Small assembly and test shops need a six-axis industrial arm that stands on a workbench, picks parts from trays, feeds fixtures and turns the work in its grip. Benches are crowded and people work next to them, so the arm must be slim, with none of its own cables hanging outside. It works two shifts a day, indoors and dry, without washdown. Its controller is a separate cabinet, and the arm must unplug from it at one place. When the power fails, neither the arm nor its load may drop. If the control fails, the waist, shoulder and elbow must come to rest inside the arm itself. After a long shutdown it must still know its position without a homing run.

| Need | Target or limit |
|---|---|
| Yearly volume | 200 |
| Load | 3 kg, its centre up to 80 mm ahead of the tool face and 50 mm off its axis |
| Reach, waist axis to tool face | 700 mm |
| Speed | waist and shoulder 150°/s, elbow 130°/s, forearm roll and wrist bend 200°/s, tool roll 350°/s |
| Travel | waist and forearm roll ±150°, wrist bend ±100°, tool roll ±160° |
| Repeatability at full reach | ±0.1 mm |
| Mass without controller | 25 kg |
| Width of the moving arm | 200 mm at most |
| Base on the bench, with its connector | 350 × 200 mm at most |
| Supply | 220 V, motors 980 W together |
| Control failure | stops with 3 kg at full speed |
| Position kept without supply | 9 months |
| Existing benches | four M8 on a 130 mm square |
| Existing tools | eight equal places on a 42 mm circle: seven M4 and one Ø5 pin; a second Ø5 pin in the centre |

# The design

**What the load asks of each joint**

Two-shift work means that holding torque must stay within the rated torque, not the peak. I split the reach into 44 mm from waist to shoulder, 236 mm of upper arm, a forearm 282 mm long and 42 mm offset, and 135 mm of wrist: 44 + 236 + √(282² + 42²) + 135 = 700 mm.

- Shoulder (J2), stretched level: the load gives 3 × 9.81 × 0.736 = 22 N m. The links add about 35 N m, estimated with each mass at its middle. Total 57 N m.
- Elbow (J3): 15 N m from the load and about 10 from the links, so 25 N m.
- Forearm roll (J4) and wrist bend (J5): 3 × 9.81 × √(0.215² + 0.05²) = 6.5 N m, and about 0.8 for the wrist, so 7.3 N m.
- Tool roll (J6): 3 × 9.81 × 0.05 = 1.5 N m.
- The waist (J1) is upright and only accelerates.

**Keeping a strong shoulder slim**

| Choice | Alternative | Why it loses |
|---|---|---|
| Motors beside the joints, on belts | J2 motor in line with its reducer | It would reach 32.5 + 27.5 + 119 = 179 mm from the middle; 100 is allowed |
| Belt before the reducer | Belt after it | 0.1° of belt stretch would move the tool 1.1 mm at 656 mm; ahead of 100:1 it moves it 0.01 mm |
| Strain wave reducers | Planetary | 3 arcminutes of play is 0.6 mm at the tool |
| Fork with a bearing opposite the reducer | One-sided shoulder | The cables would have to come out among the belts |
| Links milled from solid | Cast links | Some twenty shapes need patterns for 200 arms a year, and every seat still needs milling |

The J2, J3 and J5 belts lie under the right covers and the cables under the left ones. The upper arm is cranked, so the J3 motor lies across its rear boss, half way down the link.

**Six drives within 980 W**

Rated torque is the motor's torque at 3,000 rpm × ratio × 0.65, capped at the reducer's rating.

| Joint | Motor | Reducer and total ratio | Needs / has, N m | Top speed and motor rpm |
|---|---|---|---|---|
| J1 | 200 W | size 25, 158:1 | acceleration / 66 | 176°/s, 4,640 |
| J2 | 400 W, brake | size 25, 100:1 | 57 / 67 | 176°/s, 2,930 |
| J3 | 200 W, brake | size 20, 120:1 | 25 / 40 | 148°/s, 2,960 |
| J4 | 100 W | size 14, 120:1 | 7.3 / 7.8 | 237°/s, 4,740 |
| J5 | 50 W | size 14, 120:1 | 7.3 / 7.8 | 237°/s, 4,740 |
| J6 | 30 W | size 11, 50:1 | 1.5 / 3.1 | 400°/s, 3,330 |

A size 20 at J2 (40 N m) or a size 11 at J5 (3.5 N m) would fail. J1, J4, J5 and J6 pass the motors' rated 3,000 rpm at top speed but stay under their 5,000 limit, so full speed is for short moves. J6 has no belt: its motor fits in the wrist barrel.

**One locating bearing per joint**

Each reducer's crossed roller bearing locates its link. At J2, J3 and J5 a deep groove bearing on a hollow stub steadies the other side. Its outer ring floats 0.5 mm, so the two don't fight. The cheeks, side plates and forearm plates are centred by one dowel or by their bearing, and clocked by a dowel in a slot.

Each cheek of the fork has six M6 in a row. At 9 kN a screw and a friction of 0.15, they hold 1.35 kN × 213 mm (the sum of their distances from the middle) = 288 N m, against J2's peak of 157, or an estimated 167 with the arm's weight.

**Stopping a runaway arm**

The loaded arm carries an estimated 21 J at J1, 18 J at J2 and 5 J at J3. At J2 and J3 hardened pins meet polyurethane buffers just outside the working range.

At J1 a fixed stop would block part of the full turn or take the blow rigidly. Instead the pin meets a steel dog that slides in a curved track between two buffers. At an estimated 2.4 kN, acting 4 mm above its seat, the Ø6 pin sees 9,600 / 21.2 = 450 MPa.

At J2 the estimated force is 5.8 kN. The Ø16 pin is gripped 21 mm from the middle of the buffer and sees about 300 MPa.

**Cables that twist instead of bending**

The harness crosses J1 to J5 on their axes, through sleeves at J1 and J4 and hollow stubs at J2, J3 and J5. It is tied at mid travel, with a free length at each joint. J5 is the tightest: 120° in 335 mm is 358° a metre, and the cable is made for 360. Four in-line couplings let the wrist's harness be made and tested separately.

A lithium cell under the left shoulder cover keeps the encoders' turn counts and is changed with the arm bolted down.

**What the pieces are made of**

| Pieces | Material | Process and what it asks |
|---|---|---|
| Foot, drum, top ring, turntable, links, flange, covers, front and rear panels | aluminium 6061-T6 | milled and anodised; round pocket corners, and a separate lid so that a cutter reaches the upper arm's cable ways |
| Motor plates | aluminium 6061-T6 | milled, left bare to carry the earth |
| Connector panel, base hatch | aluminium 6061-T6 | laser cut |
| Stop dog | 42CrMo4 | milled, hardened to 45 HRC |
| Stop keeper, cable brackets | stainless steel 304 | laser cut; the brackets bent |
| Stop buffers | polyurethane rubber, 95 Shore A | die cut, so flat with straight sides |
| Cable sleeves | acetal | turned |
| Cover strips | acrylic | laser cut |
| Battery board | FR4 | circuit board |

Motors, reducers, bearings, belts, pulleys, connector, cables and fasteners are bought.

**Building it and getting back in**

1. Fit the foot, cable brackets and connector to the drum. Build the J1 drive on the top ring, and lower it on.
2. Add the turntable with its stop already inside, then the right cheek, J2 reducer, upper arm core and lid. The left cheek closes the fork.
3. Build the elbow between its side plates in the same way, then the forearm and wrist.
4. Feed the harness as the joints close, tension the belts by sliding the motor plates ±1.5 mm, then fit the covers.

The J2, J3 and J5 belts are reached under the right covers, and the J4 belt under the elbow cap. The J1 belt is set from below, with the arm off its bench; two pin holes under the foot bring it back to its place.

**Check against the brief**

| Target | Verdict |
|---|---|
| 200 a year | processes suit it; not costed |
| 3 kg load | met for holding torque, closest at J4 and J5 (7.3 of 7.8 N m); two-shift life to be tested |
| Reach 700 mm | met, 700 mm |
| Speed | met by ratio, values above, 13% or more over the targets; to be tested under load |
| Travel | met: J1 and J4 ±175° (asked ±150°), J5 ±120° (±100°), J6 ±180° (±160°) |
| ±0.1 mm | to be tested |
| 25 kg | missed: about 28 kg estimated, of which motors and reducers are 11.4 |
| Arm width | met, 2 × (69 + 3 + 17) = 178 mm of 200 |
| Base | met, 304 × 160 mm over the cable gland, of 350 × 200 |
| 220 V, 980 W | met, 980 W |
| No drop without power | missed at the wrist: only J2 and J3 have brakes. The controller shorts the other motors, so a loaded wrist sinks slowly. Before release J4, J5 and J6 need motors with brakes too, and room for them. A brake as long as J3's, 27 mm, lengthens the wrist and adds 3 × 9.81 × 0.027 = 0.8 N m where J4 and J5 have only 0.5 to spare, so these two also need larger reducers. The model doesn't have these changes yet: it still shows J4, J5 and J6 with motors without brakes, no room for brakes, and size 14 reducers at J4 and J5 |
| Stops | to be tested, after the motors' push is added to the estimates: at its 157 N m peak J1's drive alone loads the pin with 157 / 0.0635 = 2.5 kN. The buffers must take that too, or the drives must cut out on impact |
| 9 months | met with a new cell: 2,700 mAh / 0.3 mA = 9,000 h, 12 months. To keep 9 months in hand, it must be changed after 9,000 − 6,570 = 2,430 h switched off |
| Bench and tool patterns | met: four Ø9 holes for M8 on a 130 mm square; seven M4 and one Ø5 pin hole on a 42 mm circle, and a Ø5 in the centre |
| One plug, no cables outside | met; a gripper's hose and wires still run outside |

The weakest place in the stops is the left cheek. A J2 crash puts 5.8 kN × 52.5 mm = 305 N m on it before the motor's push is added, above the 288 N m that its screws hold by friction, so its one dowel has to carry the rest. It can: 149 mm from the bearing that centres the cheek, it would carry 305 / 0.149 = 2.05 kN even without friction, or 104 MPa in shear, where a soft steel pin takes about 240. Changing buffers means removing the turntable, the left cheek or the left side plate. I accept that work, because buffers work only after a control failure. The cables through J5 have almost no twist in reserve: before release they need a longer free run, or J5 a limit of ±100°, which makes 299° a metre. The arm has no sealing class, and dry indoor work asks for none.

Can you accept about 28 kg plus the brakes and larger reducers, or should we thin the links, at some cost in stiffness?

design.py (build123d, millimetres) builds the pieces and their assembly, and ends with product, the parts list, where each made piece names the folder of its shop programs. Its other words: bodies: what moves as one, the first standing still; joins: how the copies of a body hold; joints: a tree, each at 0 in the pose drawn; couples: gears, screws, belts and cables; cables: drawn only; order: each copy with the way it comes from, and how far; show: about six seconds of the product at work; stands: false if it is held, hung or bolted down; mounted: what a wall, door or bench holds; yearly: how many are made in a year; spec: the ratings, loads, sizes and flows of such a product; drives: what moves each axis; tools: tool points with their payload; unit: two parts of one bought reducer or screw. Part 1 of 4:

FILE: design.py
"""Six-axis bench robot, 700 mm reach, 3 kg: machined 6061 links, AC servo motors, belts and strain wave reducers.

A link's pieces are modelled in its frame: x forward, y to the left, z up. Belts lie under the right covers,
cables under the left ones.
"""
import math
from collections import namedtuple
from contextlib import contextmanager
from functools import cache

from build123d import *


CUT, KEEP = Mode.SUBTRACT, Mode.INTERSECT
RIGHT, LEFT = -1, 1
HANDS = {RIGHT: "Right", LEFT: "Left"}

# ---------------------------------------------------------------- axes and pose
J2_AT = (44, 338)  # forward of J1, above the floor
UPPER_ARM = 236  # J2 to J3
J4_RISE = 42  # J3 to the line of J4
FOREARM = 282  # J3 to J5
WRIST = 135  # J5 to the tool face
LEAN = 34
DROOP = 59

BASE = Location()
UPPER = Pos(J2_AT[0], 0, J2_AT[1]) * Rot(0, -LEAN, 0)
ELBOW = UPPER * Pos(0, 0, UPPER_ARM) * Rot(0, LEAN, 0)
FORE = ELBOW * Pos(0, 0, J4_RISE)
HAND = FORE * Pos(FOREARM, 0, 0) * Rot(0, DROOP - 90, 0)  # the barrel lies along -z
TRAVEL = {"J1": (-175, 175), "J2": (-50, 130), "J3": (-120, 50), "J4": (-175, 175), "J5": (-120, 120), "J6": (-180, 180)}
POSE = {"J1": 0, "J2": -LEAN, "J3": LEAN, "J4": 0, "J5": DROOP, "J6": 0}

GAP = 0.5  # between links that turn on each other
LEAD = 0.5  # lead-in of seats and stubs
PILOT = 2  # depth of the recess that centres a link on a reducer's output
RIM = 10  # of cheeks and side plates, round their pockets
CORNER = 10.5  # of deep pockets
# A piece is centred by one dowel or by its bearing, and clocked by a dowel in a slot that points at that centre.
DOWEL_SLOT, DOWEL_PLAY = 1, 0.02  # the slot is so much longer than wide, and so much wider than its dowel

# ---------------------------------------------------------------- base
FOOT, FOOT_T, FOOT_R, FOOT_EDGE = 160, 18, 16, 2.5
FOOT_HOLES, FOOT_HOLE = 130, 9  # four M8 floor bolts
BENCH_PINS, BENCH_PIN = 144, (6, 8)  # two H7 holes underneath put the robot back in its place on the bench
FOOT_OPENING, HATCH_D, HATCH_T, HATCH_PCD, FLOOR_OPENING = 129, 127, 4, 117, 108  # a hatch underneath leads to the J1 motor and the harness
DRUM_R, DRUM_WALL, DRUM_FLOOR, DRUM_TOP = 76, 10, 6, 103
BOX_BACK, BOX_W, BOX_WALL, BOX_FACET, BOX_BLEND = 108, 114, 7, 6, 12
BOX_TOP, BOX_BEVEL, BEVEL_END = 131, 8, -64  # the bevel of the box runs out short of the drum
RING_TOP, NECK_R, NECK_COVE, NECK_TOP = 132, 61.5, 13, 152
RING_ROOM, RING_ROOM_R, RING_ROOM_BACK = 128, 62, 43  # pocket underneath
WALL_PCD = 2 * DRUM_R - DRUM_WALL
RING_ANGLES, BOX_HOLES_X, FOOT_ANGLES = (30, 60, 90, 120), -85, (22.5, 67.5, 112.5)  # screws in the drum's wall, to each side
BLOCK_W, BLOCK_BLEND, BLOCK_NOTCH = 10, 3, 2.6  # the block at the front carries the zero mark and the stop pin of J1
PORT_Z, PORT_PITCH = 95, 15  # four blanked air ports
PLUG_Z = 63  # middle of the connector
PANEL, PANEL_Z, PANEL_T = (100, 60), 58, 4  # connector panel
PANEL_CUTOUT, PANEL_HOLES, BOX_WINDOW = (62, 36), (88, 50), (78, 42)
HOOD, HOOD_HOLES, HOOD_SEAM, HOOD_END, GLAND_END = (60, 43), (70, 32), 27, 91, 112  # heavy-duty connector size 6B
HOOD_SEAL, HOOD_GASKET, SEAL_FREE = 3, 1, 1.15  # its seals under the hood and under the flange, as fitted; free, they are so many times as thick
LUG_HOLE, LUG_B, LUG_T, LUG_L, LUG_TUBE, LUG_INNER, LUG_BARREL = 4.3, 8, 1.6, 18, 4.2, 2.6, 7  # ring terminal of the earth screw
EARTH_WASHER = (7, 1.2)  # DIN 7980
KEY_WAY = 5  # holes in the floor for the key that sets the J1 belt
FLOOR_Z = FOOT_T + DRUM_FLOOR
EARTH_AT = Pos(-96, -28, FLOOR_Z) * Rot(0, 0, 90)

# ---------------------------------------------------------------- shoulder
TABLE_R, TABLE_Z, TABLE_FLATS, TABLE_BACK, TABLE_EDGE = 78, (153, 175), 150, 67, 2.5
TABLE_LUG = (20, 75)  # width and reach of the lug at the back
# The stop pin of J1 meets the finger of a steel dog at 175.5 degrees. The dog slides in a track under the turntable, against one of two buffers:
# 19 mm of its travel take up the 21 J of the loaded arm and its rotor at full speed, with 2.4 kN on the pin. A keeper closes the track.
TRACK_R, TRACK_Z, TRACK_ARC, TRACK_CORNER = (48, 66), (161, 172.5), 113, 3  # arcs are degrees to each side of the back
DOG_ARC, DOG_PLAY, DOG_T = 45, 0.2, 11.2
FINGER_R, FINGER_T, FINGER_L, FINGER_ROOT = 56, 4, 7, 2.5
BUFFER_W, BUFFER_T, BUFFER_PRESS = 14, 10, 0.3  # the last: degrees that a free buffer is longer than its room
BUFFER_SEAT = 6  # degrees at each end of the track that are only as high as the buffer, and hold it
KEEPER_R, KEEPER_T, KEEPER_ARC, KEEPER_NOTCH, KEEPER_PLAY = (46.5, 66.7), 2.5, 118, 28, 0.3
KEEPER_PCD, KEEPER_ANGLES, KEEPER_EAR = 143, (36, 70, 110), 8.6
# Each cheek is screwed to a rib by two groups of three M6: at 9 kN a screw and a friction of 0.15 it holds 288 N m, against 167 at the peak of J2.
RIB_X, RIB_T, RIB_TOP = (-50, 63), 13, 200
RIB_SCREWS_X, RIB_HOLES_Z = (-42, -29, -16, 29, 42, 55), 192
RIB_DOWELS = {RIGHT: [(x, 180.5) for x in (-35.5, 48.5)], LEFT: [(16, RIB_HOLES_Z)]}
HEAD_R = 65
CORE_Y, CHEEK_IN, CHEEK_FLOOR, CHEEK_OUT = 32, 41, 47, 62
CHEEK_WINDOW = (55, 217), (22, 26)  # cable way
# The encoders' cell lies under the left cover, above the J2 axis, and is changed with the robot bolted down.
# Its holder is soldered into the battery board beside the fuse and the diode, so that no wire is ahead of them.
CELL, CELL_Z, HOLDER, HOLDER_T, HOLDER_PITCH, HOLDER_RISE = (14.5, 50.5), 8.75, (17, 57, 11.7), 1.5, 65, 32  # size AA
HOLDER_PINS, HOLDER_PIN, HOLDER_PIN_HOLE = 52, (0.8, 3.5), 1.1
# The board arches over the cable way. Its origin is on the J2 axis, with x backward and y up.
BOARD_R, BOARD_WAY, BOARD_END, BOARD_T, BOARD_HOLE, BOARD_SPACER = 52, 23, -32, 1.6, 3.2, 4
BOARD_SCREW, BOARD_PLUG, BOARD_PLUG_H = (31, -26), (36, -12), 4.3
STRIP_T, STRIP_INSET = 3, 0.5
SKIN_INSET, SKIN_T = 1, 7  # front and rear panel
FRONT_PANEL_TOP, REAR_PANEL_TOP = 270, 281
# An outline runs anticlockwise round circles (x, z, radius, radius of the arc on to the next: 0 straight, below 0 hollow).
SHOULDER_TOP = [(48, 246, 34, -22), (*J2_AT, HEAD_R, -62), (-2, 232, 58, 0)]
CHEEK_LINE = [(-48, TABLE_Z[1] + GAP + 13, 13, 0), (63, TABLE_Z[1] + GAP + 13, 13, 160), *SHOULDER_TOP]
CHEEK_ROOM = [(-40, TABLE_Z[1] + 20, 20, 0), (56, TABLE_Z[1] + 20, 20, 160), *SHOULDER_TOP]
SHOULDER_COVER_LINE = [(-48, 188.5, 13, 0), (44, 166.5, -9, 0), (63, 183.5, 13, 170), *SHOULDER_TOP]

# ---------------------------------------------------------------- upper arm
BOSS_AT, BOSS_R, ELBOW_R = (-57, 118), 58, 54
ARM_LINE = [(*BOSS_AT, BOSS_R, -190), (0, UPPER_ARM, ELBOW_R, 330)]
WAIST_R, WAIST_BEVEL = 90, 4  # the hollow sides of the core, and their bevels
CORE_LINE = [(0, 0, HEAD_R, -WAIST_R), (*BOSS_AT, BOSS_R, -WAIST_R)]
NECK_ROOM, WEB_ROOM = (58, 20, 68), (60, 44, 76)  # pockets of the core and of the right plate: from the boss, length, width
SCOOP_R = 91  # room for the elbow's cap to swing
LID_T, LID_SKIN, CORE_WALL, CORE_ROOM_R, CHANNEL_W, CHANNEL_END, ARM_WINDOW_R = 10, 4, 6.5, 80, 34, 40, 13
PLATE_IN, PLATE_OUT = 44, 69
PLATE_FLOOR, PLATE_WALL = {RIGHT: 55, LEFT: 49}, 5
MOTOR_WINDOW, LID_ANGLES = 64, (26, 206, 266, 326)
# The three main axes have hardened stop pins and buffers; the wrist's axes are limited by the controller alone.
STOP_R, STOP_OUT = {"J1": 63.5, "J2": 52.5, "J3": 43}, {"J1": 5, "J2": 18.5, "J3": 11.5}
STOP_PIN = {"J1": (6, 24), "J2": (16, 45), "J3": (12, 26)}
# The pins of J2 and J3 run in curved grooves of the left cheek and the left side plate.
# Each groove ends in two pockets, which leave a buffer room to swell; it is glued in by its far end.
Groove = namedtuple("Groove", "pin arc width ply plies swell")  # pin: its angle in its link; arc: a buffer's ends, in degrees from the pin that meets it
GROOVES = {"J2": Groove(-50, (6.5, 39.5), 20, 8, 2, 4), "J3": Groove(-10, (5.5, 56), 15, 10, 1, 3)}
GROOVE_CORNER, GROOVE_WALL, STOP_BOSS_R = 4.5, 2, 12.5  # the wall lies between a groove and the cables; the boss is that of the J2 pin
PAD_HUB, PAD_RIM, PAD_END = 26, 4, 5  # the pad over the groove of J3: its radius round the stub, and how far it reaches beyond the groove, outward and in degrees
STOP_SPARE = 0.5  # degrees beyond the range at which a pin meets its buffer

# ---------------------------------------------------------------- elbow
ELBOW_Y, BARREL_R, ELBOW_FRONT = 41, 47, 82
ELBOW_BACK = [(3, 18, 63, 0), (-38, -35, 10, 0)]  # the seat of the cap
ELBOW_CHIN, ELBOW_FLARE = (71, -11), (68, 60)  # where the chin meets the barrel; start and angle of its chamfer
CHIN_BEVEL_AT, CHIN_BEVEL_R, CHIN_BEVEL = (150.5, -35), 100, 12  # hollow bevels on both edges of the chin: distance and angle of their centre from J3
CHIN_HOLE, CHIN_HOLE_Y, CHIN_HOLE_ANGLE = (5, 6), 33, -49
CAP_AT, CAP_R, CAP_BEVEL = (8, 3), 87, 14
CAP_FRONT, CAP_LEDGE, CAP_BOTTOM, CAP_LIP = -12, 77, -56, -33
CAP_ROOM = [((-38, 52), -60), ((-30, 36), -68)]  # heights and floor of each step
ELBOW_ROOM_Y, ELBOW_ROOM_Z, ELBOW_LEDGE, ELBOW_FLOOR = (-20, 31), (-36, 73), 30, 51
BLEND_R, ELBOW_EDGE = 8, 1.5
POINTER_H, POINTER_BLEND, POINTER_END = 5, 6, 87  # under the barrel: the zero mark of J4

# ---------------------------------------------------------------- forearm and wrist
NOSE_R, NOSE_FLARE, FORE_FRONT = 45, (120, 50), 220
HUB_R, HUB_Y, FORE_PLATE_OUT = 40, 34, 43
FORE_Y = HUB_Y + GAP
FORE_LINE = [(134, 0, 42.5, -600), (FOREARM, 0, HUB_R, 0)]
FORE_ROOM, ACCESS_D = [((98, 214), 51), ((122, 157), 66), ((125, 153), 73)], 42  # ends and height of its parts
FORE_HOLES, FORE_HOLES_X = (40, 62), 185  # screws of the plates, with the dowels between them
FORE_WINDOW = ((104, 186), 46)  # in the left plate: the cables pass it, and the J5 motor comes out through it
WRIST_R, WRIST_BLEND, WRIST_END = 31.5, 5, 79
WRIST_ROOM, WRIST_ROOM_R, WRIST_FLOOR, WRIST_WAY = 43, 7, 40, (27, 13)  # motor pocket and cable way
WRIST_SUNK, PLUG_WAY = 3, (14, (-25.5, -8))  # the output screws lie below the clip's seat, and a trench as deep lets the J6 plugs pass
COLLAR_END, SLEEVE_R, SLEEVE_END, COLLAR_PCD = 93, 25.5, 121, 56.4
COLLAR_DOWEL_PCD = 53
MARK_W, MARK_H, MARK_L, NOTCH_R, NOTCH_DEPTH = 8, 1.5, 5, 1.6, 1  # zero marks
TOOL_PCD, TOOL_HOLES, TOOL_PIN = 42, 8, (5, 6)

# ---------------------------------------------------------------- covers
BEVEL, CREASE, COVER_FACE = 12, 1, 3
COVER_RIM = 9.5
Cover = namedtuple("Cover", "line room y height crease holes")  # crease: centre and radius of the lower part of the face
SHOULDER_COVER = Cover(SHOULDER_COVER_LINE, CHEEK_ROOM, CHEEK_OUT + STRIP_T, 17, (319, 107, 310), [(44, 397.5), (-28, 281), (74, 282.5), (-55, 201.5), (70, 185)])
ARM_COVER = Cover(ARM_LINE, ARM_LINE, PLATE_OUT + STRIP_T, 17, (200, -76, 331), [(-57, 242), (-107, 135), (24.5, 188), (-4.5, 112)])
FORE_COVER = Cover(FORE_LINE, FORE_LINE, FORE_PLATE_OUT, 15, (275, 90, 123), [(148, 37), (274, 34.5), (152.5, -35), (267, -33.5)])

# ---------------------------------------------------------------- bought drives
Reducer = namedtuple("Reducer", "size ratio od flange pcd n m body depth out length bore shaft face out_pcd out_n out_m hub hub_pcd grams")
SIZE_25 = Reducer(25, 100, 115, 9, 102, 12, 4, 90, 27.5, 21, 55.5, 29, 35, 76, 57, 12, 4, 42, 35.5, (1428, 420, 200))
SIZE_20 = Reducer(20, 100, 95, 8, 84, 12, 3, 74, 25.5, 19, 51.5, 21, 26, 62, 46, 8, 4, 34, 27.5, (938, 276, 120))
SIZE_14 = Reducer(14, 80, 74, 7, 64, 8, 3, 54, 26, 19, 52.5, 14, 18, 45, 34, 8, 3, 27, 20.5, (483, 142, 74))
SIZE_11 = Reducer(11, 50, 45, 19, 39, 6, 2.5, 32, 3, 25, 28, 8, 12, 28, 23, 10, 2.5, 0, 0, (125, 45, 15))
Frame = namedtuple("Frame", "side flange pilot pcd m n shaft shaft_length key encoder")
FRAME_60 = Frame(60, 6.5, 50, 70, 5, 4, 14, 30, 5, 22)
FRAME_40 = Frame(40, 5, 30, 46, 3, 2, 8, 25, 3, 18)
Motor = namedtuple("Motor", "watts frame length brake sockets grams")  # sockets: on the "back" or on the "side" toward the reducer, and their y
POWER, ENCODER = "power", "encoder"  # a motor's two cables
# A power plug is too wide for an encoder's socket, and an encoder plug too high for a power socket.
Plug = namedtuple("Plug", "width height article grams")
ARM_PLUG = Plug(14, 8, "servo power plug 14 x 8, 8 ways, keyed, with latch, crimp contacts, 250 V 5 A", 2)
WRIST_PLUG = Plug(10, 8, "servo power plug 10 x 8, 6 ways, keyed, with latch, crimp contacts, 250 V 3 A", 1.5)
ENCODER_PLUG = Plug(9, 9, "encoder plug 9 x 9, 9 ways, screened, keyed, with latch, crimp contacts, 30 V 1 A", 1.5)
PLUG_L, PLUG_GAP, PLUG_NOSE, PLUG_WALL, PLUG_BARB = 8, 2.5, 5, 1.2, 0.3
COUPLING_D, COUPLING_L, COUPLING_NOSE, COUPLING_SEAM = 8, 30, (6, 6), 4  # in the four cables that pass J4; the seam lies so far from the middle
Belt = namedtuple("Belt", "pitch teeth driven driver")
Tooth = namedtuple("Tooth", "back land flank depth groove")
HTD = {5: Tooth(1.17, 0.57, [(0.58, 1.94), (1.44, 0.97), (1.6, 0)], 2.16, 3.25), 3: Tooth(0.8, 0.38, [(0.35, 1.15), (0.88, 0.55), (0.98, 0)], 1.28, 2)}
BELT_W, PULLEY_W, PULLEY_SEAT, PULLEY_WEB = 9, 12, 5, 4
Bearing = namedtuple("Bearing", "name bore od width grams")
B6810, B6808 = Bearing("6810-2RS", 50, 65, 7, 52), Bearing("6808-2RS", 40, 52, 7, 33)
# A support bearing is tight on its k5 stub, against the shoulder. Its outer ring floats in an H7 seat: the reducer alone locates the link.
STUB_WALL, STUB_FIT, SEAT_PLAY, BEARING_FLOAT = 3.5, 0.005, 0.015, 0.5
MOTOR_PLATE, MOTOR_PLATE_T, MOTOR_SLOTS, SLOT_PLAY = (66, 92), 6, (24, 76), 1.5
SMALL_PLATE_T, J5_PLATE, J5_SLOTS, J5_WEB = 6, (64, 42), 54, 4.5
J4_PLATE_HOLES = [(-6, 65), (22, 61), (26, 20)]
Sleeve = namedtuple("Sleeve", "od bore length flange pcd m")
SLEEVES = {"J1": Sleeve(27, 23, 75, 45, 37, 3), "J4": Sleeve(13, 10, 76, 27, 21, 2.5)}
SLEEVE_T, SLEEVE_PLAY, SLEEVE_LEAD = 2, 0.1, 0.3  # of the flange; in the link's bore; at the free end
CABLE_EDGE = 1  # chamfer or radius of the edges that cables pass

PITCH = {2.5: 0.45, 3: 0.5, 4: 0.7, 5: 0.8, 6: 1}
HEAD = {2.5: 4.5, 3: 5.5, 4: 7, 5: 8.5, 6: 10}
CLEARANCE = {2.5: 2.9, 3: 3.4, 4: 4.5, 5: 5.5, 6: 6.6}
COUNTERBORE = {2.5: 5, 3: 6.2, 4: 7.6, 5: 9.5, 6: 11}
KEY = {2.5: 2, 3: 2.5, 4: 3, 5: 4, 6: 5}
WASHER = {3: (7, 0.5), 4: (9, 0.8), 6: (12, 1.6)}
UNDERSIZE = {3: 0.01, 5: 0.02, 6: 0.02, 12: 0.02, 16: 0.02}  # of the reamer for the end of an m6 dowel that is pressed in
DRILL_POINT, JIG_POINT = (math.tan(math.radians(90 - angle / 2)) for angle in (140, 118))  # of the drills on the mill, and in a jig


# ================================================================ places
def polar(radius, degrees, centre=(0, 0)):
    return centre[0] + radius * math.cos(math.radians(degrees)), centre[1] + radius * math.sin(math.radians(degrees))


def bearing_to(a, b):
    return math.degrees(math.atan2(b[1] - a[1], b[0] - a[0]))


def corners(width, height, centre=(0, 0)):
    return [(centre[0] + i * width / 2, centre[1] + j * height / 2) for i in (-1, 1) for j in (-1, 1)]


def facing(axis, way, level, points):
    """Places on the plane axis = level that look along way (1 or -1); points are (y, z), (x, z) or (x, y)."""
    turn = {"x": Rot(0, 90 * way, 0), "y": Rot(-90 * way, 0, 0), "z": Rot(90 - 90 * way, 0, 0)}[axis]
    return [Pos({"x": (level, u, v), "y": (u, level, v), "z": (u, v, level)}[axis]) * turn for u, v in points]


def on_axis(axis, way, level, point=(0, 0)):
    return facing(axis, way, level, [point])[0]


def within(frame, way, level, points):
    return [frame * place for place in facing("z", way, level, points)]


def ring(pcd, count, start=None):
    return [polar(pcd / 2, (180 / count if start is None else start) + 360 / count * k) for k in range(count)]


BOSS_TURN = bearing_to(BOSS_AT, (0, UPPER_ARM))
CHANNEL_AT = polar(CHANNEL_END, bearing_to(BOSS_AT, (0, 0)), BOSS_AT)


def on_boss(points):
    """Points given along and across the line from the boss to J3."""
    return [polar(across, BOSS_TURN + 90, polar(along, BOSS_TURN, BOSS_AT)) for along, across in points]


def pitch_radius(belt, teeth):
    return teeth * belt.pitch / (2 * math.pi)


def belt_run(belt):
    """Centre distance, and the angle of the straight runs in radians."""
    r1, r2, span, slant = pitch_radius(belt, belt.driven), pitch_radius(belt, belt.driver), 0, 0
    for _ in range(6):
        span = (belt.pitch * belt.teeth - r1 * (math.pi + 2 * slant) - r2 * (math.pi - 2 * slant)) / (2 * math.cos(slant))
        slant = math.asin((r1 - r2) / span)
    return span, slant


class Drive:
    """One joint's reducer, belt and motor. seat and output: the reducer's seat in the link that carries it and in the
    link that it turns, z toward the output; heading: the way to the motor; face: the motor's flange along that z."""

    def __init__(self, link, turns, seat, output, reducer, motor, belt=None, heading=0, face=0, shaft=1):
        self.link, self.turns, self.seat, self.output = link, turns, seat, output
        self.reducer, self.motor, self.belt, self.shaft = reducer, motor, belt, shaft
        span, slant = belt_run(belt) if belt else (0, 0)
        self.line = seat * Rot(0, 0, heading)
        self.axis = self.line * Pos(span, 0, 0)
        self.mount = self.axis * on_axis("z", shaft, face)
        self.input, self.rotor = self.line, self.mount
        if belt:  # both pulleys stand in mesh with the belt
            level = reducer.out + 1 - reducer.length + PULLEY_SEAT
            first = 90 - math.degrees(slant) - 180 / belt.driven
            second = 90 - math.degrees(slant) + (span * math.cos(slant) / belt.pitch - 0.5) * 360 / belt.driver
            self.input = self.line * Rot(0, 0, first)
            self.rotor = self.axis * Rot(0, 0, second) * on_axis("z", shaft, face)
            self.pulley = self.input * on_axis("z", -1, level)
            self.pinion = self.axis * Rot(0, 0, second) * on_axis("z", -1, level)
            self.loop = self.line * Pos(0, 0, level - PULLEY_W / 2)


J1_SEAT, J2_SEAT, J3_SEAT, J4_SEAT, J5_SEAT, J6_SEAT, J6_MOTOR = 144.5, -CORE_Y - GAP, -46, 73, -13.5, 98.5, 90
J1 = Drive(BASE, BASE, Pos(0, 0, J1_SEAT), Pos(0, 0, J1_SEAT), SIZE_25, Motor(200, FRAME_60, 73, 0, ("side", 0), 800),
           Belt(5, 56, 38, 24), 180, DRUM_TOP - MOTOR_PLATE_T - J1_SEAT)
J2 = Drive(BASE, UPPER, on_axis("y", 1, J2_SEAT, J2_AT), on_axis("y", 1, J2_SEAT), SIZE_25, Motor(400, FRAME_60, 119, 30, ("side", -5), 1500),
           Belt(5, 75, 34, 34), 108, -CHEEK_FLOOR - J2_SEAT, -1)
J3 = Drive(UPPER, ELBOW, on_axis("y", 1, J3_SEAT, (0, UPPER_ARM)), on_axis("y", 1, J3_SEAT), SIZE_20, Motor(200, FRAME_60, 100, 27, ("back", 0), 1100),
           Belt(5, 80, 30, 25), 180 - BOSS_TURN, -PLATE_FLOOR[RIGHT] - J3_SEAT, -1)
J4 = Drive(ELBOW, FORE, on_axis("x", 1, J4_SEAT, (0, J4_RISE)), on_axis("x", 1, J4_SEAT), SIZE_14, Motor(100, FRAME_40, 68, 0, ("back", 0), 450),
           Belt(3, 64, 36, 24), 7, ELBOW_LEDGE - SMALL_PLATE_T - J4_SEAT)
J5 = Drive(FORE, HAND, on_axis("y", 1, J5_SEAT, (FOREARM, 0)), on_axis("y", 1, J5_SEAT), SIZE_14, Motor(50, FRAME_40, 55, 0, ("back", -13), 320),
           Belt(3, 118, 36, 24), 180, SMALL_PLATE_T - FORE_Y - J5_SEAT, -1)
J6 = Drive(HAND, HAND, on_axis("z", -1, -J6_SEAT), on_axis("z", -1, -J6_SEAT), SIZE_11, Motor(30, FRAME_40, 49, 0, ("back", -16.5), 250),
           face=J6_MOTOR - J6_SEAT)
DRIVES = {"J1": J1, "J2": J2, "J3": J3, "J4": J4, "J5": J5, "J6": J6}
OUTPUT_WALL = {4: 7, 3: 6, 2.5: 6.5}  # of the link under the output screws, by their size
WRIST_WALL = J5_SEAT + SIZE_14.out + OUTPUT_WALL[3] + WRIST_SUNK
SLEEVE_AT = {"J1": Pos(0, 0, TABLE_Z[1]), "J4": J4.output * Pos(0, 0, SIZE_14.out + OUTPUT_WALL[3])}
STOP_AT = {joint: polar(STOP_R[joint], groove.pin) for joint, groove in GROOVES.items()}
GROOVE_AT = {"J2": J2_AT, "J3": (0, UPPER_ARM)}
GROOVE_FLOOR = {"J2": CORE_Y + STOP_OUT["J2"] + GAP, "J3": ELBOW_Y + STOP_OUT["J3"] + GAP}
CHEEK_PAD, PLATE_PAD = (floor + GROOVE_WALL for floor in GROOVE_FLOOR.values())
BOARD_AT = on_axis("y", 1, CHEEK_PAD + BOARD_SPACER, J2_AT) * Rot(0, 0, 180)
BOARD_HOLES = [*((side * HOLDER_PITCH / 2, HOLDER_RISE) for side in HANDS), BOARD_SCREW]
BATTERY_AT = BOARD_AT * Pos(0, HOLDER_RISE, BOARD_T) * Rot(0, 0, 90)

# Support bearings: the face that looks to the left, in the link that the joint turns.
J2_BEARING, J3_BEARING, J5_BEARING = (on_axis("y", 1, y - GAP) for y in (CORE_Y, ELBOW_Y, HUB_Y))

# ================================================================ screws and dowels
# A place is the middle of the face that the head bears on; grip is what the screw passes before its thread.
# Screws are set with medium thread locker. Cover screws have a nylon patch instead, as locker crazes acrylic; the earth screw goes in dry.
Screws = namedtuple("Screws", "m length grip places link washer", defaults=[False])
Dowels = namedtuple("Dowels", "d length places link tight_in")  # a place lies half way along the pin
Slot = namedtuple("Slot", "place width depth")  # depth: to each side of its place


def reducer_screws(drive, length):
    r = drive.reducer
    return Screws(r.m, length, r.flange, within(drive.seat, 1, r.flange, ring(r.pcd, r.n)), drive.link)


def output_screws(drive):
    r = drive.reducer
    wall = OUTPUT_WALL[r.out_m]
    return Screws(r.out_m, wall + r.out_m + 1, wall, within(drive.output, 1, r.out + wall, ring(r.out_pcd, r.out_n)), drive.turns)


def motor_holes(frame):
    return ring(frame.pcd, frame.n, 45)


def motor_screws(drive, length):
    f = drive.motor.frame
    return Screws(f.m, length, f.flange, within(drive.mount, -1, -f.flange, motor_holes(f)), drive.link)


def pulley_screws(drive):
    return Screws(3, 8, PULLEY_WEB, within(drive.pulley, 1, PULLEY_SEAT + PULLEY_WEB, ring(drive.reducer.hub_pcd, 6, 0)), drive.link)


def plate_screws(m, length, wall, places, link):
    """Captive washers keep the pressure on the aluminium under 120 MPa."""
    thickness = WASHER[m][1]
    return Screws(m, length, wall + thickness, [place * Pos(0, 0, thickness) for place in places], link, True)


def dowel_slot(name, centre=None, depth=None):
    """The slot of a set's last dowel, with its x toward the piece's centre: the first dowel, or a point of the link."""
    pin = DOWELS[name]
    way = (pin.places[-1].inverse() * (Pos(centre[0], 0, centre[1]) if centre else pin.places[0])).position
    return Slot(pin.places[-1] * Rot(0, 0, bearing_to((0, 0), (way.X, way.Y))), pin.d + DOWEL_PLAY, depth or pin.length / 2 + 1)


def stop_pin(joint, axis, face, point, link, tight_in):
    d, length = STOP_PIN[joint]
    return Dowels(d, length, facing(axis, 1, face + STOP_OUT[joint] - length / 2, [point]), link, tight_in)


def cover_screws(cover, side, link):
    seat, strip, length = (5, 0, 10) if cover is FORE_COVER else (6.5, STRIP_T, 16)
    return Screws(3, length, seat + strip, facing("y", side, side * (cover.y + seat), cover.holes), link)


RING_HOLES = [polar(WALL_PCD / 2, s * a) for a in RING_ANGLES for s in HANDS] + [(BOX_HOLES_X, s * (BOX_W - DRUM_WALL) / 2) for s in HANDS]
BOSS_HOLES = on_boss([(-41, -15), (-41, 15), (0, -42), (0, 42), (27, -40), (27, 40)])
BOSS_DOWELS = {RIGHT: on_boss([(-48, 0), (14, 47)]), LEFT: on_boss([(-48, 0)])}
FORE_DOWELS = {side: [(FORE_HOLES_X, way * FORE_HOLES[1] / 2) for way in ways] for side, ways in ((RIGHT, (-1, 1)), (LEFT, (1,)))}
LID_HOLES = [polar(HEAD_R - CORE_WALL, a) for a in LID_ANGLES]
PANEL_HOLES_FRONT, PANEL_HOLES_REAR = [(76, 205), (77.3, 250)], [(-56, 215), (-49, 257.5)]
PANEL_X = -BOX_BACK - PANEL_T
KEEPER_EARS = [180 + side * angle for angle in KEEPER_ANGLES for side in HANDS]

# The harness is held in every link, so that no plug takes a joint's twist: by ties on bent brackets, and from the forearm on by P-clips
# A bracket's origin lies under the back of its upright, with x along the cables and its foot toward -y.
Bracket = namedtuple("Bracket", "length bar ties screws")  # bar: the heights of the upright that a tie goes round; ties and screws: their x
BASE_BRACKET = Bracket(16, (26.5, 51.5), (0,), (-4.5, 4.5))
SHORT_BRACKET = Bracket(16, (12, 23.5), (0,), (-4.5, 4.5))
ARM_BRACKET = Bracket(80, (13.5, 25), (-34, 0, 34), (-26, 10))
BRACKET_T, BRACKET_FOOT, BRACKET_HOLES_Y, BRACKET_CORNER, TIE_SLOT = 1.5, 14, -9, 2, (5, 3.5)
TIE, TIE_HEAD = (3.6, 1.2), (6.4, 6.2, 4.6)
CLIP_W, CLIP_T, CLIP_LEGS, CLIP_HOLE, CLIP_EYE, CLIP_END = 10, 1.2, 2.6, 4.4, 8, 13  # eye and end: from the edge of the cables
BASE_RUN, RUN_HEIGHT, ELBOW_RUN = 40.5, 19, 22  # the cables lie outside this y in the base, so high above a short bracket's seat, and at this y in the elbow
BASE_LOOP_R, ARM_LOOP_R, WRIST_LOOP_R = 56, 32, 22.5  # slack turns round J1, J3 and J5
ARM_WAY = bearing_to(CHANNEL_AT, (-ARM_LOOP_R, UPPER_ARM))
ARM_LANE, FORE_LANE = 5.1, 15.5  # from the arm bracket's back to the middle of the cables; from the forearm's middle to the cables under its cover
Anchor = namedtuple("Anchor", "size place link")  # size: a bracket, or a clip's diameter
BRACKETS = {
    **{f"{hand} base": Anchor(BASE_BRACKET, Pos(J1.axis.position.X, side * BASE_RUN, FLOOR_Z) * Rot(0, 0, 90 - 90 * side), BASE) for side, hand in HANDS.items()},
    "Shoulder": Anchor(SHORT_BRACKET, on_axis("y", 1, CHEEK_FLOOR, (64.7, 248)) * Rot(0, 0, -90), BASE),
    "Arm": Anchor(ARM_BRACKET, on_axis("y", 1, PLATE_FLOOR[LEFT], CHANNEL_AT) * Rot(0, 0, -ARM_WAY) * Pos(108, ARM_LANE, 0), UPPER),
    "Elbow": Anchor(SHORT_BRACKET, on_axis("x", -1, ELBOW_LEDGE - SMALL_PLATE_T, (14, 39)) * Rot(0, 0, 180), ELBOW),
}
CLIPS = {  # the origin lies under the cables, with y along them and x toward the screw
    "Forearm": Anchor(8, on_axis("y", 1, FORE_PLATE_OUT, (134, -FORE_LANE)) * Rot(0, 0, 90), FORE),
    "Wrist": Anchor(7, on_axis("y", 1, WRIST_WALL, (0, -11.5)), HAND),
}

SCREWS = {
    "Foot screw": Screws(5, 20, 10, facing("z", -1, FOOT_T - 10, [polar(WALL_PCD / 2, s * a) for a in FOOT_ANGLES for s in HANDS]), BASE),
    "Ring screw": Screws(4, 30, 20, facing("z", 1, DRUM_TOP + 20, RING_HOLES), BASE),
    "Hatch screw": Screws(3, 8, HATCH_T, facing("z", -1, FOOT_T - HATCH_T, ring(HATCH_PCD, 6)), BASE),
    "Earth screw": Screws(4, 8, LUG_T + EARTH_WASHER[1], [EARTH_AT * Pos(0, 0, LUG_T + EARTH_WASHER[1])], BASE),
    "Connector panel screw": Screws(4, 12, PANEL_T, facing("x", -1, PANEL_X, corners(*PANEL_HOLES, (0, PANEL_Z))), BASE),
    "Connector screw": Screws(3, 8, 4, facing("x", -1, PANEL_X - 4, corners(*HOOD_HOLES, (0, PLUG_Z))), BASE),
    "Board screw": Screws(3, 10, BOARD_T + BOARD_SPACER, within(BOARD_AT, 1, BOARD_T, [BOARD_SCREW]), BASE),
    "Battery screw": Screws(3, 12, HOLDER_T + BOARD_T + BOARD_SPACER, within(BATTERY_AT, 1, HOLDER_T, ring(HOLDER_PITCH, 2)), BASE),
    "Keeper screw": Screws(3, 8, KEEPER_T, facing("z", -1, TRACK_Z[0] - KEEPER_T, [polar(KEEPER_PCD / 2, a) for a in KEEPER_EARS]), BASE),
    "Lid screw": Screws(4, 12, 5, facing("y", 1, CORE_Y - LID_T + 5, LID_HOLES), UPPER),
    "Right side plate screw": Screws(5, 20, 10, facing("y", -1, -CORE_Y - 10, BOSS_HOLES), UPPER),
    "Left side plate screw": Screws(5, 30, 10 + LID_T, facing("y", 1, CORE_Y + 10, BOSS_HOLES), UPPER),
    "Cap top screw": Screws(3, 8, 4, facing("z", 1, CAP_LEDGE + 4, [(CAP_FRONT - 5, 0)]), ELBOW),
    "Cap bottom screw": Screws(3, 12, 5, facing("z", -1, CAP_BOTTOM + 6, [(ELBOW_BACK[1][0], 0)]), ELBOW),
    "Collar screw": Screws(2.5, 20, COLLAR_END - WRIST_END, facing("z", -1, -COLLAR_END, ring(COLLAR_PCD, 8)), HAND),
    "J1 plate screw": plate_screws(4, 14, MOTOR_PLATE_T, within(J1.mount, -1, 0, corners(*MOTOR_SLOTS)), BASE),
    "J2 plate screw": plate_screws(4, 14, MOTOR_PLATE_T, within(J2.mount, 1, MOTOR_PLATE_T, corners(*MOTOR_SLOTS)), BASE),
    "J3 plate screw": plate_screws(4, 14, MOTOR_PLATE_T, within(J3.mount, 1, MOTOR_PLATE_T, corners(*MOTOR_SLOTS)), UPPER),
    "J4 plate screw": plate_screws(3, 12, SMALL_PLATE_T, facing("x", -1, ELBOW_LEDGE - SMALL_PLATE_T, J4_PLATE_HOLES), ELBOW),
    "J5 plate screw": plate_screws(3, 10, J5_WEB, within(J5.mount, 1, SMALL_PLATE_T + J5_WEB, ring(J5_SLOTS, 2, 0)), FORE),
}
DOWELS = {
    "Foot dowel": Dowels(5, 12, facing("z", 1, FOOT_T, ring(WALL_PCD, 2, 90)), BASE, "Base drum"),
    "Ring dowel": Dowels(5, 12, facing("z", 1, DRUM_TOP, ring(WALL_PCD, 2, 75)), BASE, "Base drum"),
    "Collar dowel": Dowels(3, 8, facing("z", -1, -WRIST_END, ring(COLLAR_DOWEL_PCD, 2, 0)), HAND, "Wrist housing"),
    "J1 stop pin": stop_pin("J1", "z", TABLE_Z[0], (STOP_R["J1"], 0), BASE, "Top ring"),
    "J2 stop pin": stop_pin("J2", "y", CORE_Y, STOP_AT["J2"], UPPER, "Arm core"),
    "J3 stop pin": stop_pin("J3", "y", ELBOW_Y, STOP_AT["J3"], ELBOW, "Elbow"),
    "Right side plate dowel": Dowels(6, 14, facing("y", -1, -CORE_Y, BOSS_DOWELS[RIGHT]), UPPER, "Arm core"),
    "Left side plate dowel": Dowels(6, 24, facing("y", 1, CORE_Y - LID_T / 2, BOSS_DOWELS[LEFT]), UPPER, "Arm core"),
}
for side, hand in HANDS.items():
    SCREWS[f"{hand} cheek screw"] = plate_screws(6, 20, CHEEK_FLOOR - CHEEK_IN, facing("y", side, side * CHEEK_FLOOR, [(x, RIB_HOLES_Z) for x in RIB_SCREWS_X]), BASE)
    SCREWS[f"{hand} panel screw"] = Screws(3, 16, 9, facing("y", side, side * (CHEEK_IN + 9), PANEL_HOLES_FRONT + PANEL_HOLES_REAR), BASE)
    SCREWS[f"{hand} forearm screw"] = Screws(4, 12, 4, facing("y", side, side * (FORE_Y + 4), corners(*FORE_HOLES, (FORE_HOLES_X, 0))), FORE)
    SCREWS[f"{hand} shoulder cover screw"] = cover_screws(SHOULDER_COVER, side, BASE)
    SCREWS[f"{hand} arm cover screw"] = cover_screws(ARM_COVER, side, UPPER)
    SCREWS[f"{hand} forearm cover screw"] = cover_screws(FORE_COVER, side, FORE)
    DOWELS[f"{hand} cheek dowel"] = Dowels(5, 12, facing("y", side, side * CHEEK_IN, RIB_DOWELS[side]), BASE, "Turntable")
    DOWELS[f"{hand} forearm dowel"] = Dowels(5, 12, facing("y", side, side * FORE_Y, FORE_DOWELS[side]), FORE, "Forearm body")
for (joint, drive), flange_length, motor_length in zip(DRIVES.items(), (16, 20, 16, 14, 14, 25), (12, 12, 12, 10, 10, 10)):
    SCREWS[f"{joint} reducer screw"] = reducer_screws(drive, flange_length)
    SCREWS[f"{joint} output screw"] = output_screws(drive)
    SCREWS[f"{joint} motor screw"] = motor_screws(drive, motor_length)
    if drive.belt:
        SCREWS[f"{joint} pulley screw"] = pulley_screws(drive)
for name, a in BRACKETS.items():
    SCREWS[f"{name} bracket screw"] = Screws(3, 6, BRACKET_T, within(a.place, 1, BRACKET_T, [(x, BRACKET_HOLES_Y) for x in a.size.screws]), a.link)
for name, a in CLIPS.items():
    SCREWS[f"{name} clip screw"] = plate_screws(4, 10, CLIP_LEGS, [a.place * Pos(a.size / 2 + CLIP_EYE, 0, CLIP_LEGS)], a.link)
for joint, s in SLEEVES.items():
    SCREWS[f"{joint} sleeve screw"] = Screws(s.m, 6, SLEEVE_T, within(SLEEVE_AT[joint], 1, SLEEVE_T, ring(s.pcd, 2)), DRIVES[joint].turns)
SLOTS = {
    "Foot": dowel_slot("Foot dowel"),
    "Top ring": dowel_slot("Ring dowel"),
    "Right cheek": dowel_slot("Right cheek dowel"),
    "Left cheek": dowel_slot("Left cheek dowel", J2_AT),
    "Core lid": dowel_slot("Left side plate dowel", STOP_AT["J2"]),  # the stop pin of J2 centres the lid
    "Right side plate": dowel_slot("Right side plate dowel"),
    "Left side plate": dowel_slot("Left side plate dowel", (0, UPPER_ARM)),
    "Right forearm plate": dowel_slot("Right forearm dowel", depth=FORE_PLATE_OUT - FORE_Y),
    "Left forearm plate": dowel_slot("Left forearm dowel", (FOREARM, 0), FORE_PLATE_OUT - FORE_Y),
    "Collar": dowel_slot("Collar dowel"),
}
KEY_WAYS = [(place.position.X, place.position.Y) for place in SCREWS["J1 plate screw"].places]
PORTS = facing("x", -1, 2 - BOX_BACK, [((k - 1.5) * PORT_PITCH, PORT_Z) for k in range(4)])


# ================================================================ features
@contextmanager
def layer(axis, start, end, mode=Mode.ADD):
    """A sketch that is extruded from start to end along "x", "y" or "z", or along the z of a place."""
    plane, way = {"x": (Plane.YZ, 1), "y": (Plane.XZ, -1), "z": (Plane.XY, 1)}[axis] if isinstance(axis, str) else (Plane(axis), 1)
    with BuildSketch(plane.offset(way * start)) as sketch:
        yield sketch
    extrude(sketch.sketch, amount=way * (end - start), dir=plane.z_dir, mode=mode)


def turned(places, profile, mode=Mode.ADD, degrees=360):
    """A profile of (radius, z) points, revolved about the z of each place."""
    with BuildPart() as body:
        with BuildSketch(Plane.XZ):
            Polygon(*profile, align=None)
        revolve(axis=Axis.Z, revolution_arc=degrees)
    with Locations(*places):
        add(body.part, mode=mode)


def band(x, z, radius=0, mode=Mode.ADD):
    """A rectangle between two x and two z."""
    with Locations(((x[0] + x[1]) / 2, (z[0] + z[1]) / 2)):
        size = abs(x[1] - x[0]), abs(z[1] - z[0])
        RectangleRounded(*size, radius, mode=mode) if radius else Rectangle(*size, mode=mode)


def disc(centre, radius, mode=Mode.ADD):
    with Locations(centre):
        Circle(radius, mode=mode)


def sector(radii, start, end, corner):
    """The part of a ring between two angles, with round corners."""
    with BuildSketch() as part:
        with BuildLine():
            inner, outer = CenterArc((0, 0), radii[0], start, end - start), CenterArc((0, 0), radii[1], start, end - start)
            Line(inner @ 0, outer @ 0)
            Line(inner @ 1, outer @ 1)
        make_face()
        fillet(part.vertices(), corner)
    return part.sketch


def outline(circles, inset=0.0):
    """The face inside a chain of tangent arcs, drawn inset inside it."""
    ends = []
    for (*a, r0, arc), (*b, r1, _) in zip(circles, circles[1:] + circles[:1]):
        span, way = math.dist(a, b), bearing_to(a, b)
        if arc:
            p, q = arc - r0, arc - r1
            centre = polar(abs(p), way + math.copysign(math.degrees(math.acos((p * p + span**2 - q * q) / (2 * abs(p) * span))), arc), a)
            ends.append([bearing_to(centre, c) if arc > 0 else bearing_to(c, centre) for c in (a, b)])
        else:
            ends.append([way - math.degrees(math.acos((r0 - r1) / span))] * 2)
    with BuildSketch() as face:
        with BuildLine():
            for k, (*a, r, arc) in enumerate(circles):
                *b, r_next, _ = circles[(k + 1) % len(circles)]
                come, go = ends[k - 1][1], ends[k][0]
                half = (go - come) % 360 / 2 if r > 0 else -((come - go) % 360) / 2
                ThreePointArc(polar(r - inset, come, a), polar(r - inset, come + half, a), leave := polar(r - inset, go, a))
                reach = polar(r_next - inset, ends[k][1], b)
                RadiusArc(leave, reach, inset - arc) if arc else Line(leave, reach)
        make_face()
    return face.sketch


def with_bosses(pocket, points, radius, corner):
    """A pocket that leaves a boss round each of these points, blended into its wall."""
    with BuildSketch() as plan:
        add(pocket)
        with Locations(*points):
            Circle(radius, mode=CUT)
        offset(amount=-corner)
        offset(amount=corner)
    return plan.sketch


def blind(d, start, end, point=DRILL_POINT):
    """Profile of a drilled hole down to its point."""
    return [(d / 2, start), (d / 2, end), (0, end - d / 2 * point)]


def clearance(name, sunk=0):
    """Clearance holes, counterbored by sunk."""
    s = SCREWS[name]
    head = [(0, sunk), (COUNTERBORE[s.m] / 2, sunk), (COUNTERBORE[s.m] / 2, 0)] if sunk else [(0, 0)]
    turned(s.places, [*head, (CLEARANCE[s.m] / 2, 0), (CLEARANCE[s.m] / 2, -s.grip - 1), (0, -s.grip - 1)], CUT)


def tapped(screws, through=0):
    """Tapped holes: blind with their run-out, or through a wall of that thickness."""
    s = SCREWS[screws] if isinstance(screws, str) else screws
    pitch = PITCH[s.m]
    end = -s.grip - through if through else -s.length - 2 * pitch
    bottom = [(0, end)] if through else blind(s.m - pitch, end, end - 2 * pitch)
    turned(s.places, [(0, 0.5 - s.grip), (s.m / 2, 0.5 - s.grip), (s.m / 2, end), *bottom], CUT)


def reamed(name, through=0, tight=False):
    """Dowel holes to both sides of the pin's middle: for all pins of a set where they are tight, else for the first."""
    pin = DOWELS[name]
    half, radius = through or pin.length / 2 + 1, (pin.d - tight * UNDERSIZE[pin.d]) / 2
    bottom = [(radius, -half), (0, -half)] if through else [(radius, -half), *blind(pin.d - 0.2, -half, -half - 1)]
    turned(pin.places if tight else pin.places[:1], [*bottom[::-1], *((r, -z) for r, z in bottom)], CUT)


def slotted(piece):
    slot = SLOTS[piece]
    with layer(slot.place, -slot.depth, slot.depth, CUT):
        SlotCenterToCenter(DOWEL_SLOT, slot.width)


def pin_holes(places, d, depth):
    """Blind H7 holes for the user's pins."""
    turned(places, [(0, 0), (d / 2, 0), (d / 2, -depth), *blind(d - 0.2, -depth, -depth - 1)], CUT)


def seat(place, d, depth):
    """A bore below a place, with its lead-in."""
    turned([place], [(0, 0), (d / 2 + LEAD, 0), (d / 2, -LEAD), (d / 2, -depth), (0, -depth)], CUT)


def output_seat(drive, bore, room=1.5, slim=False):
    """Room for the reducer, the recess that centres a link on its output, and the bore behind it."""
    r = drive.reducer
    with layer(drive.output, -25, r.flange + r.m + 1 if slim else r.out - PILOT, CUT):
        Circle((r.od + room) / 2)
    if slim:
        with layer(drive.output, 0, r.out - PILOT, CUT):
            Circle(r.body / 2 + 1)
    seat(drive.output * on_axis("z", -1, r.out - PILOT), r.face, PILOT)
    with layer(drive.output, r.out, r.out + 1.5, CUT):
        Circle(r.shaft / 2 + 1)
    if bore:
        with layer(drive.output, r.out, r.out + 12, CUT):
            Circle(bore / 2)


def bearing_seat(place, bearing, depth):
    seat(place * Pos(0, 0, GAP), bearing.od + SEAT_PLAY, GAP + bearing.width + BEARING_FLOAT)
    with layer(place, 0, -depth, CUT):
        Circle(bearing.od / 2 - 2.5)

def stub(place, bearing, back):
    """The hollow stub of a support bearing, with its shoulder; back: how far the wall's other face lies behind the bearing."""
    r, end = (bearing.bore + STUB_FIT) / 2, -bearing.width
    turned([place], [(0, 2 * GAP), (r + 2, 2 * GAP), (r + 2, 0), (r, 0), (r, end + LEAD), (r - LEAD, end), (0, end)])
    bore, edge = bearing.bore / 2 - STUB_WALL, CABLE_EDGE
    turned([place], [(0, back), (bore + edge, back), (bore, back - edge), (bore, end + edge), (bore + edge, end), (0, end)], CUT)


def groove_radii(joint):
    return [STOP_R[joint] + way * (STOP_PIN[joint][0] / 2 + GAP) for way in (-1, 1)]


def groove_ends(joint):
    """The angle at which the pin meets each buffer, by the way in which it runs."""
    return {way: GROOVES[joint].pin - limit + way * STOP_SPARE for way, limit in zip((-1, 1), TRAVEL[joint][::-1])}


def groove_span(joint, beyond=0):
    return [end + way * (GROOVES[joint].arc[1] + beyond) for way, end in groove_ends(joint).items()]


def stop_groove(joint):
    groove, (inner, outer) = GROOVES[joint], groove_radii(joint)
    with layer("y", GROOVE_FLOOR[joint] - STOP_OUT[joint], GROOVE_FLOOR[joint], CUT):
        with Locations(GROOVE_AT[joint]):
            add(sector((inner, outer), *groove_span(joint), GROOVE_CORNER))
            for way, end in groove_ends(joint).items():
                add(sector((outer - groove.width - groove.swell, outer), *sorted(end + way * a for a in groove.arc), GROOVE_CORNER))


def zero_notch(centre, radius, degrees, size=NOTCH_R):
    disc(polar(radius + size - NOTCH_DEPTH, degrees, centre), size)


def zero_lug(centre, radius, degrees, height=MARK_H, blend=1.6):
    """A round with a lug on it."""
    with BuildSketch() as lug:
        Circle(radius)
        band((0, radius + height), (-MARK_W / 2, MARK_W / 2))
        fillet([v for v in lug.vertices() if 0 < v.X < radius], blend)
    return Pos(centre) * Rot(0, 0, degrees) * lug.sketch


def flare(radius, start, angle, end, degrees=360):
    """What is cut away round a nose along z that widens behind start, through a blend."""
    far = polar(70, -90 + angle, (radius, start))
    with BuildPart() as ring_cut:
        with BuildSketch(Plane.XZ) as section:
            Polygon((radius, end), (radius, start), far, (far[0], end), align=None)
            fillet(section.vertices().sort_by_distance((radius, start))[0], BLEND_R)
        revolve(axis=Axis.Z, revolution_arc=degrees)
    return ring_cut.part


def motor_window(drive):
    with layer(drive.axis, -40, 110, CUT):
        RectangleRounded(MOTOR_WINDOW + 2 * SLOT_PLAY, MOTOR_WINDOW, CORNER)


def belt_room(drive, start, end, spare):
    belt, span = drive.belt, belt_run(drive.belt)[0]
    with layer(drive.line, start, end, CUT):
        add(outline([(0, 0, round(pitch_radius(belt, belt.driven)) + spare, 0), (span, 0, round(pitch_radius(belt, belt.driver)) + spare + SLOT_PLAY, 0)]))


def slots(points, m, turn=0, mode=CUT):
    with Locations(*points):
        SlotCenterToCenter(2 * SLOT_PLAY, CLEARANCE[m], rotation=turn, mode=mode)


# ================================================================ base
def make_foot():
    with BuildPart() as foot:
        with layer("z", 0, FOOT_T):
            RectangleRounded(FOOT, FOOT, FOOT_R)
        chamfer(foot.edges().group_by(Axis.Z)[-1], FOOT_EDGE)
        Hole(FOOT_OPENING / 2)
        with Locations(*corners(FOOT_HOLES, FOOT_HOLES)):
            Hole(FOOT_HOLE / 2)
        with Locations(*[way for way in KEY_WAYS if math.hypot(*way) > FOOT_OPENING / 2]):
            Hole(KEY_WAY / 2)
        clearance("Foot screw", FOOT_T)
        reamed("Foot dowel")
        slotted("Foot")
        pin_holes(facing("z", -1, 0, ring(BENCH_PINS, 2, 0)), *BENCH_PIN)
    return foot.part


def drum_plan(wall=0.0, back_wall=0.0, corner=0.0, facet=0.0):
    """The drum and its rear box, seen from above."""
    with BuildSketch() as plan:
        Circle(DRUM_R - wall)
        band((back_wall - BOX_BACK, 0), (wall - BOX_W / 2, BOX_W / 2 - wall))
        fillet(plan.vertices().group_by(Axis.X)[1], BOX_BLEND)
        if corner:
            fillet(plan.vertices().group_by(Axis.X)[0], corner)
        if facet:
            chamfer(plan.vertices().group_by(Axis.X)[0], facet)
    return plan.sketch


def make_base_drum():
    with BuildPart() as drum:
        with layer("z", FOOT_T, DRUM_TOP):
            add(drum_plan(facet=BOX_FACET))
        with layer("z", FLOOR_Z, DRUM_TOP, CUT):
            add(drum_plan(DRUM_WALL, BOX_WALL, CORNER))
        with layer("z", FOOT_T, FLOOR_Z, CUT):
            Circle(FLOOR_OPENING / 2)
            with Locations(*KEY_WAYS):
                Circle(KEY_WAY / 2)
        with layer("x", -BOX_BACK, 15 - BOX_BACK, CUT):
            with Locations((0, PLUG_Z - 2)):
                RectangleRounded(*BOX_WINDOW, 8.5)
        turned(PORTS, [(0, 2), (5.25, 2), (5.25, 0), (3, 0), (3, -8), (0, -8)], CUT)
        tapped("Foot screw")
        tapped("Ring screw")
        tapped("Connector panel screw", 14)
        for name in ("Hatch screw", "Right base bracket screw", "Left base bracket screw", "Earth screw"):
            tapped(name, DRUM_FLOOR)
        reamed("Foot dowel", tight=True)
        reamed("Ring dowel", tight=True)
    return drum.part


def make_base_hatch():
    with BuildPart() as hatch:
        with layer("z", FOOT_T - HATCH_T, FOOT_T):
            Circle(HATCH_D / 2)
        clearance("Hatch screw")
    return hatch.part


def box_plan():
    with BuildSketch() as plan:
        band((-BOX_BACK, 0), (-BOX_W / 2, BOX_W / 2))
        chamfer(plan.vertices().group_by(Axis.X)[0], BOX_FACET)
    return plan.sketch


def box_bevel():
    """What the bevel takes off the rear box."""
    foot = BOX_TOP - BOX_BEVEL
    with BuildPart() as waste:
        with layer("z", foot, BOX_TOP):
            band((-BOX_BACK - 1, BEVEL_END), (-DRUM_R, DRUM_R))
        with BuildSketch(Plane.XY.offset(foot)):
            add(box_plan())
        extrude(amount=BOX_BEVEL, taper=45, mode=CUT)
        ends = facing("z", 1, foot - LEAD, [(BEVEL_END, side * (BOX_W / 2 + LEAD)) for side in HANDS])
        turned(ends, [(0, 0), (BOX_BEVEL + LEAD, BOX_BEVEL + LEAD), (0, BOX_BEVEL + LEAD)])
    return waste.part


def neck():
    """The coved neck with the block at its front."""
    with BuildPart() as body:
        with BuildSketch(Plane.XZ) as section:
            band((0, DRUM_R + 5), (BOX_TOP, RING_TOP))
            band((0, NECK_R), (BOX_TOP, NECK_TOP))
            fillet(section.vertices().sort_by_distance((NECK_R, RING_TOP))[0], NECK_COVE)
        revolve(axis=Axis.Z)
        with layer("z", BOX_TOP - 1, NECK_TOP + 1):
            band((-DRUM_R - 10, 0), (-BLOCK_W / 2, BLOCK_W / 2))
        feet = [e for e in body.edges() if (p := e @ 0.5).X < 1 - NECK_R and RING_TOP - 0.1 < p.Z < NECK_TOP and abs(abs(p.Y) - BLOCK_W / 2) < 0.01 and p.X > -DRUM_R - 4]
        fillet(feet, BLOCK_BLEND)
        with layer("z", BOX_TOP, NECK_TOP, KEEP):
            Circle(DRUM_R)
    return Rot(0, 0, 180) * body.part


def make_top_ring():
    with BuildPart() as top:
        with layer("z", DRUM_TOP, BOX_TOP):
            add(drum_plan(facet=BOX_FACET))
        add(box_bevel(), mode=CUT)
        add(neck())
        with layer("z", J1_SEAT, NECK_TOP, CUT):
            Circle(SIZE_25.od / 2 + 1)
        seat(J1.seat, SIZE_25.body, J1_SEAT - DRUM_TOP)
        with layer("z", DRUM_TOP, RING_ROOM, CUT) as room:
            Circle(RING_ROOM_R)
            band((-DRUM_R, -RING_ROOM_BACK), (-DRUM_R, DRUM_R), mode=CUT)
            fillet(room.vertices().group_by(Axis.X)[0], CORNER)
        belt_room(J1, DRUM_TOP - J1_SEAT, RING_ROOM - J1_SEAT, 3)
        with layer("z", RING_TOP, NECK_TOP, CUT):
            zero_notch((0, 0), DRUM_R, 0, BLOCK_NOTCH)
        clearance("Ring screw", 15)
        tapped("J1 reducer screw")
        tapped("J1 plate screw")
        reamed("Ring dowel")
        slotted("Top ring")
        reamed("J1 stop pin", tight=True)
    return top.part


def make_connector_panel():
    with BuildPart() as panel:
        with layer("x", PANEL_X, -BOX_BACK):
            with Locations((0, PANEL_Z)):
                RectangleRounded(*PANEL, 3)
            with Locations((0, PLUG_Z)):
                RectangleRounded(*PANEL_CUTOUT, 6.5, mode=CUT)
        clearance("Connector panel screw")
        tapped("Connector screw", PANEL_T)
    return panel.part


def make_battery_board():
    with BuildPart() as board:
        with layer("z", 0, BOARD_T) as plan:
            Circle(BOARD_R)
            band((-BOARD_R, BOARD_WAY), (-BOARD_R, BOARD_WAY), mode=CUT)
            band((0, BOARD_R), (-BOARD_R, BOARD_END), mode=CUT)
            fillet([v for v in plan.vertices() if v.X < BOARD_R - 1], 2)
            with Locations(*BOARD_HOLES):
                Circle(BOARD_HOLE / 2, mode=CUT)
            for side in HANDS:
                disc((side * HOLDER_PINS / 2, HOLDER_RISE), HOLDER_PIN_HOLE / 2, CUT)
    return board.part


def make_sleeve(joint):  # keeps the cables off the spinning input shaft; both mouths are rounded
    s = SLEEVES[joint]
    r, bore = (s.od - SLEEVE_PLAY) / 2, s.bore / 2
    with BuildPart() as sleeve:
        turned([BASE], [(bore, SLEEVE_T), (s.flange / 2, SLEEVE_T), (s.flange / 2, 0), (r, 0),
                        (r, SLEEVE_LEAD - s.length), (r - SLEEVE_LEAD, -s.length), (bore, -s.length)])
        fillet(sleeve.edges().filter_by(GeomType.CIRCLE).group_by(SortBy.RADIUS)[0], CABLE_EDGE)
        with layer("z", 0, SLEEVE_T, CUT):
            with Locations(*ring(s.pcd, 2)):
                Circle(CLEARANCE[s.m] / 2)
    return sleeve.part


def make_j1_sleeve():
    return make_sleeve("J1")


def make_j4_sleeve():
    return make_sleeve("J4")


def make_motor_plate():  # slides in its slots to tighten the belt
    with BuildPart() as plate:
        with layer("z", 0, MOTOR_PLATE_T):
            Circle(MOTOR_PLATE[1] / 2)
            Rectangle(MOTOR_PLATE[0], MOTOR_PLATE[1] + 2, mode=KEEP)
            slots(corners(*MOTOR_SLOTS), 4)
            with Locations(*motor_holes(FRAME_60)):
                Circle(FRAME_60.m / 2, mode=CUT)
        seat(on_axis("z", -1, 0), FRAME_60.pilot, MOTOR_PLATE_T)
    return plate.part


# ================================================================ shoulder
def keeper_ears(play=0.0):
    for angle in KEEPER_EARS:
        with Locations(polar((KEEPER_PCD - KEEPER_EAR) / 2, angle)):
            SlotCenterToCenter(KEEPER_EAR, KEEPER_EAR + 2 * play, rotation=angle)


def make_turntable():
    low, top = TABLE_Z
    with BuildPart() as table:
        with layer("z", low, top) as plan:
            Circle(TABLE_R)
            band((-TABLE_BACK, TABLE_R + 1), (-TABLE_FLATS / 2, TABLE_FLATS / 2), mode=KEEP)
            band((-TABLE_LUG[1], 0), (-TABLE_LUG[0] / 2, TABLE_LUG[0] / 2))
            fillet([v for v in plan.vertices() if v.X == -TABLE_BACK and abs(v.Y) < TABLE_LUG[0]], 5.2)
        chamfer(table.edges().group_by(Axis.Z)[-1], TABLE_EDGE)
        with layer("z", top, RIB_TOP):
            for side in HANDS:
                band(RIB_X, (side * (CHEEK_IN - RIB_T), side * CHEEK_IN), 3)
        output_seat(J1, SLEEVES["J1"].od, slim=True)
        with layer("z", low, TRACK_Z[0], CUT):  # room for the stop pin and the keeper, and the zero mark
            Circle(KEEPER_R[1] + KEEPER_PLAY)
            keeper_ears(KEEPER_PLAY)
            zero_notch((0, 0), TABLE_R, 0, BLOCK_NOTCH)
        for arc, roof in ((TRACK_ARC, TRACK_Z[0] + BUFFER_T), (TRACK_ARC - BUFFER_SEAT, TRACK_Z[1])):
            with layer("z", TRACK_Z[0], roof, CUT):
                add(sector(TRACK_R, 180 - arc, 180 + arc, TRACK_CORNER))
        tapped("Keeper screw")
        clearance("J1 output screw", RIB_TOP - top + 3)
        tapped("J1 sleeve screw")
        for hand in HANDS.values():
            tapped(f"{hand} cheek screw", RIB_T)
            reamed(f"{hand} cheek dowel", tight=True)
    return table.part
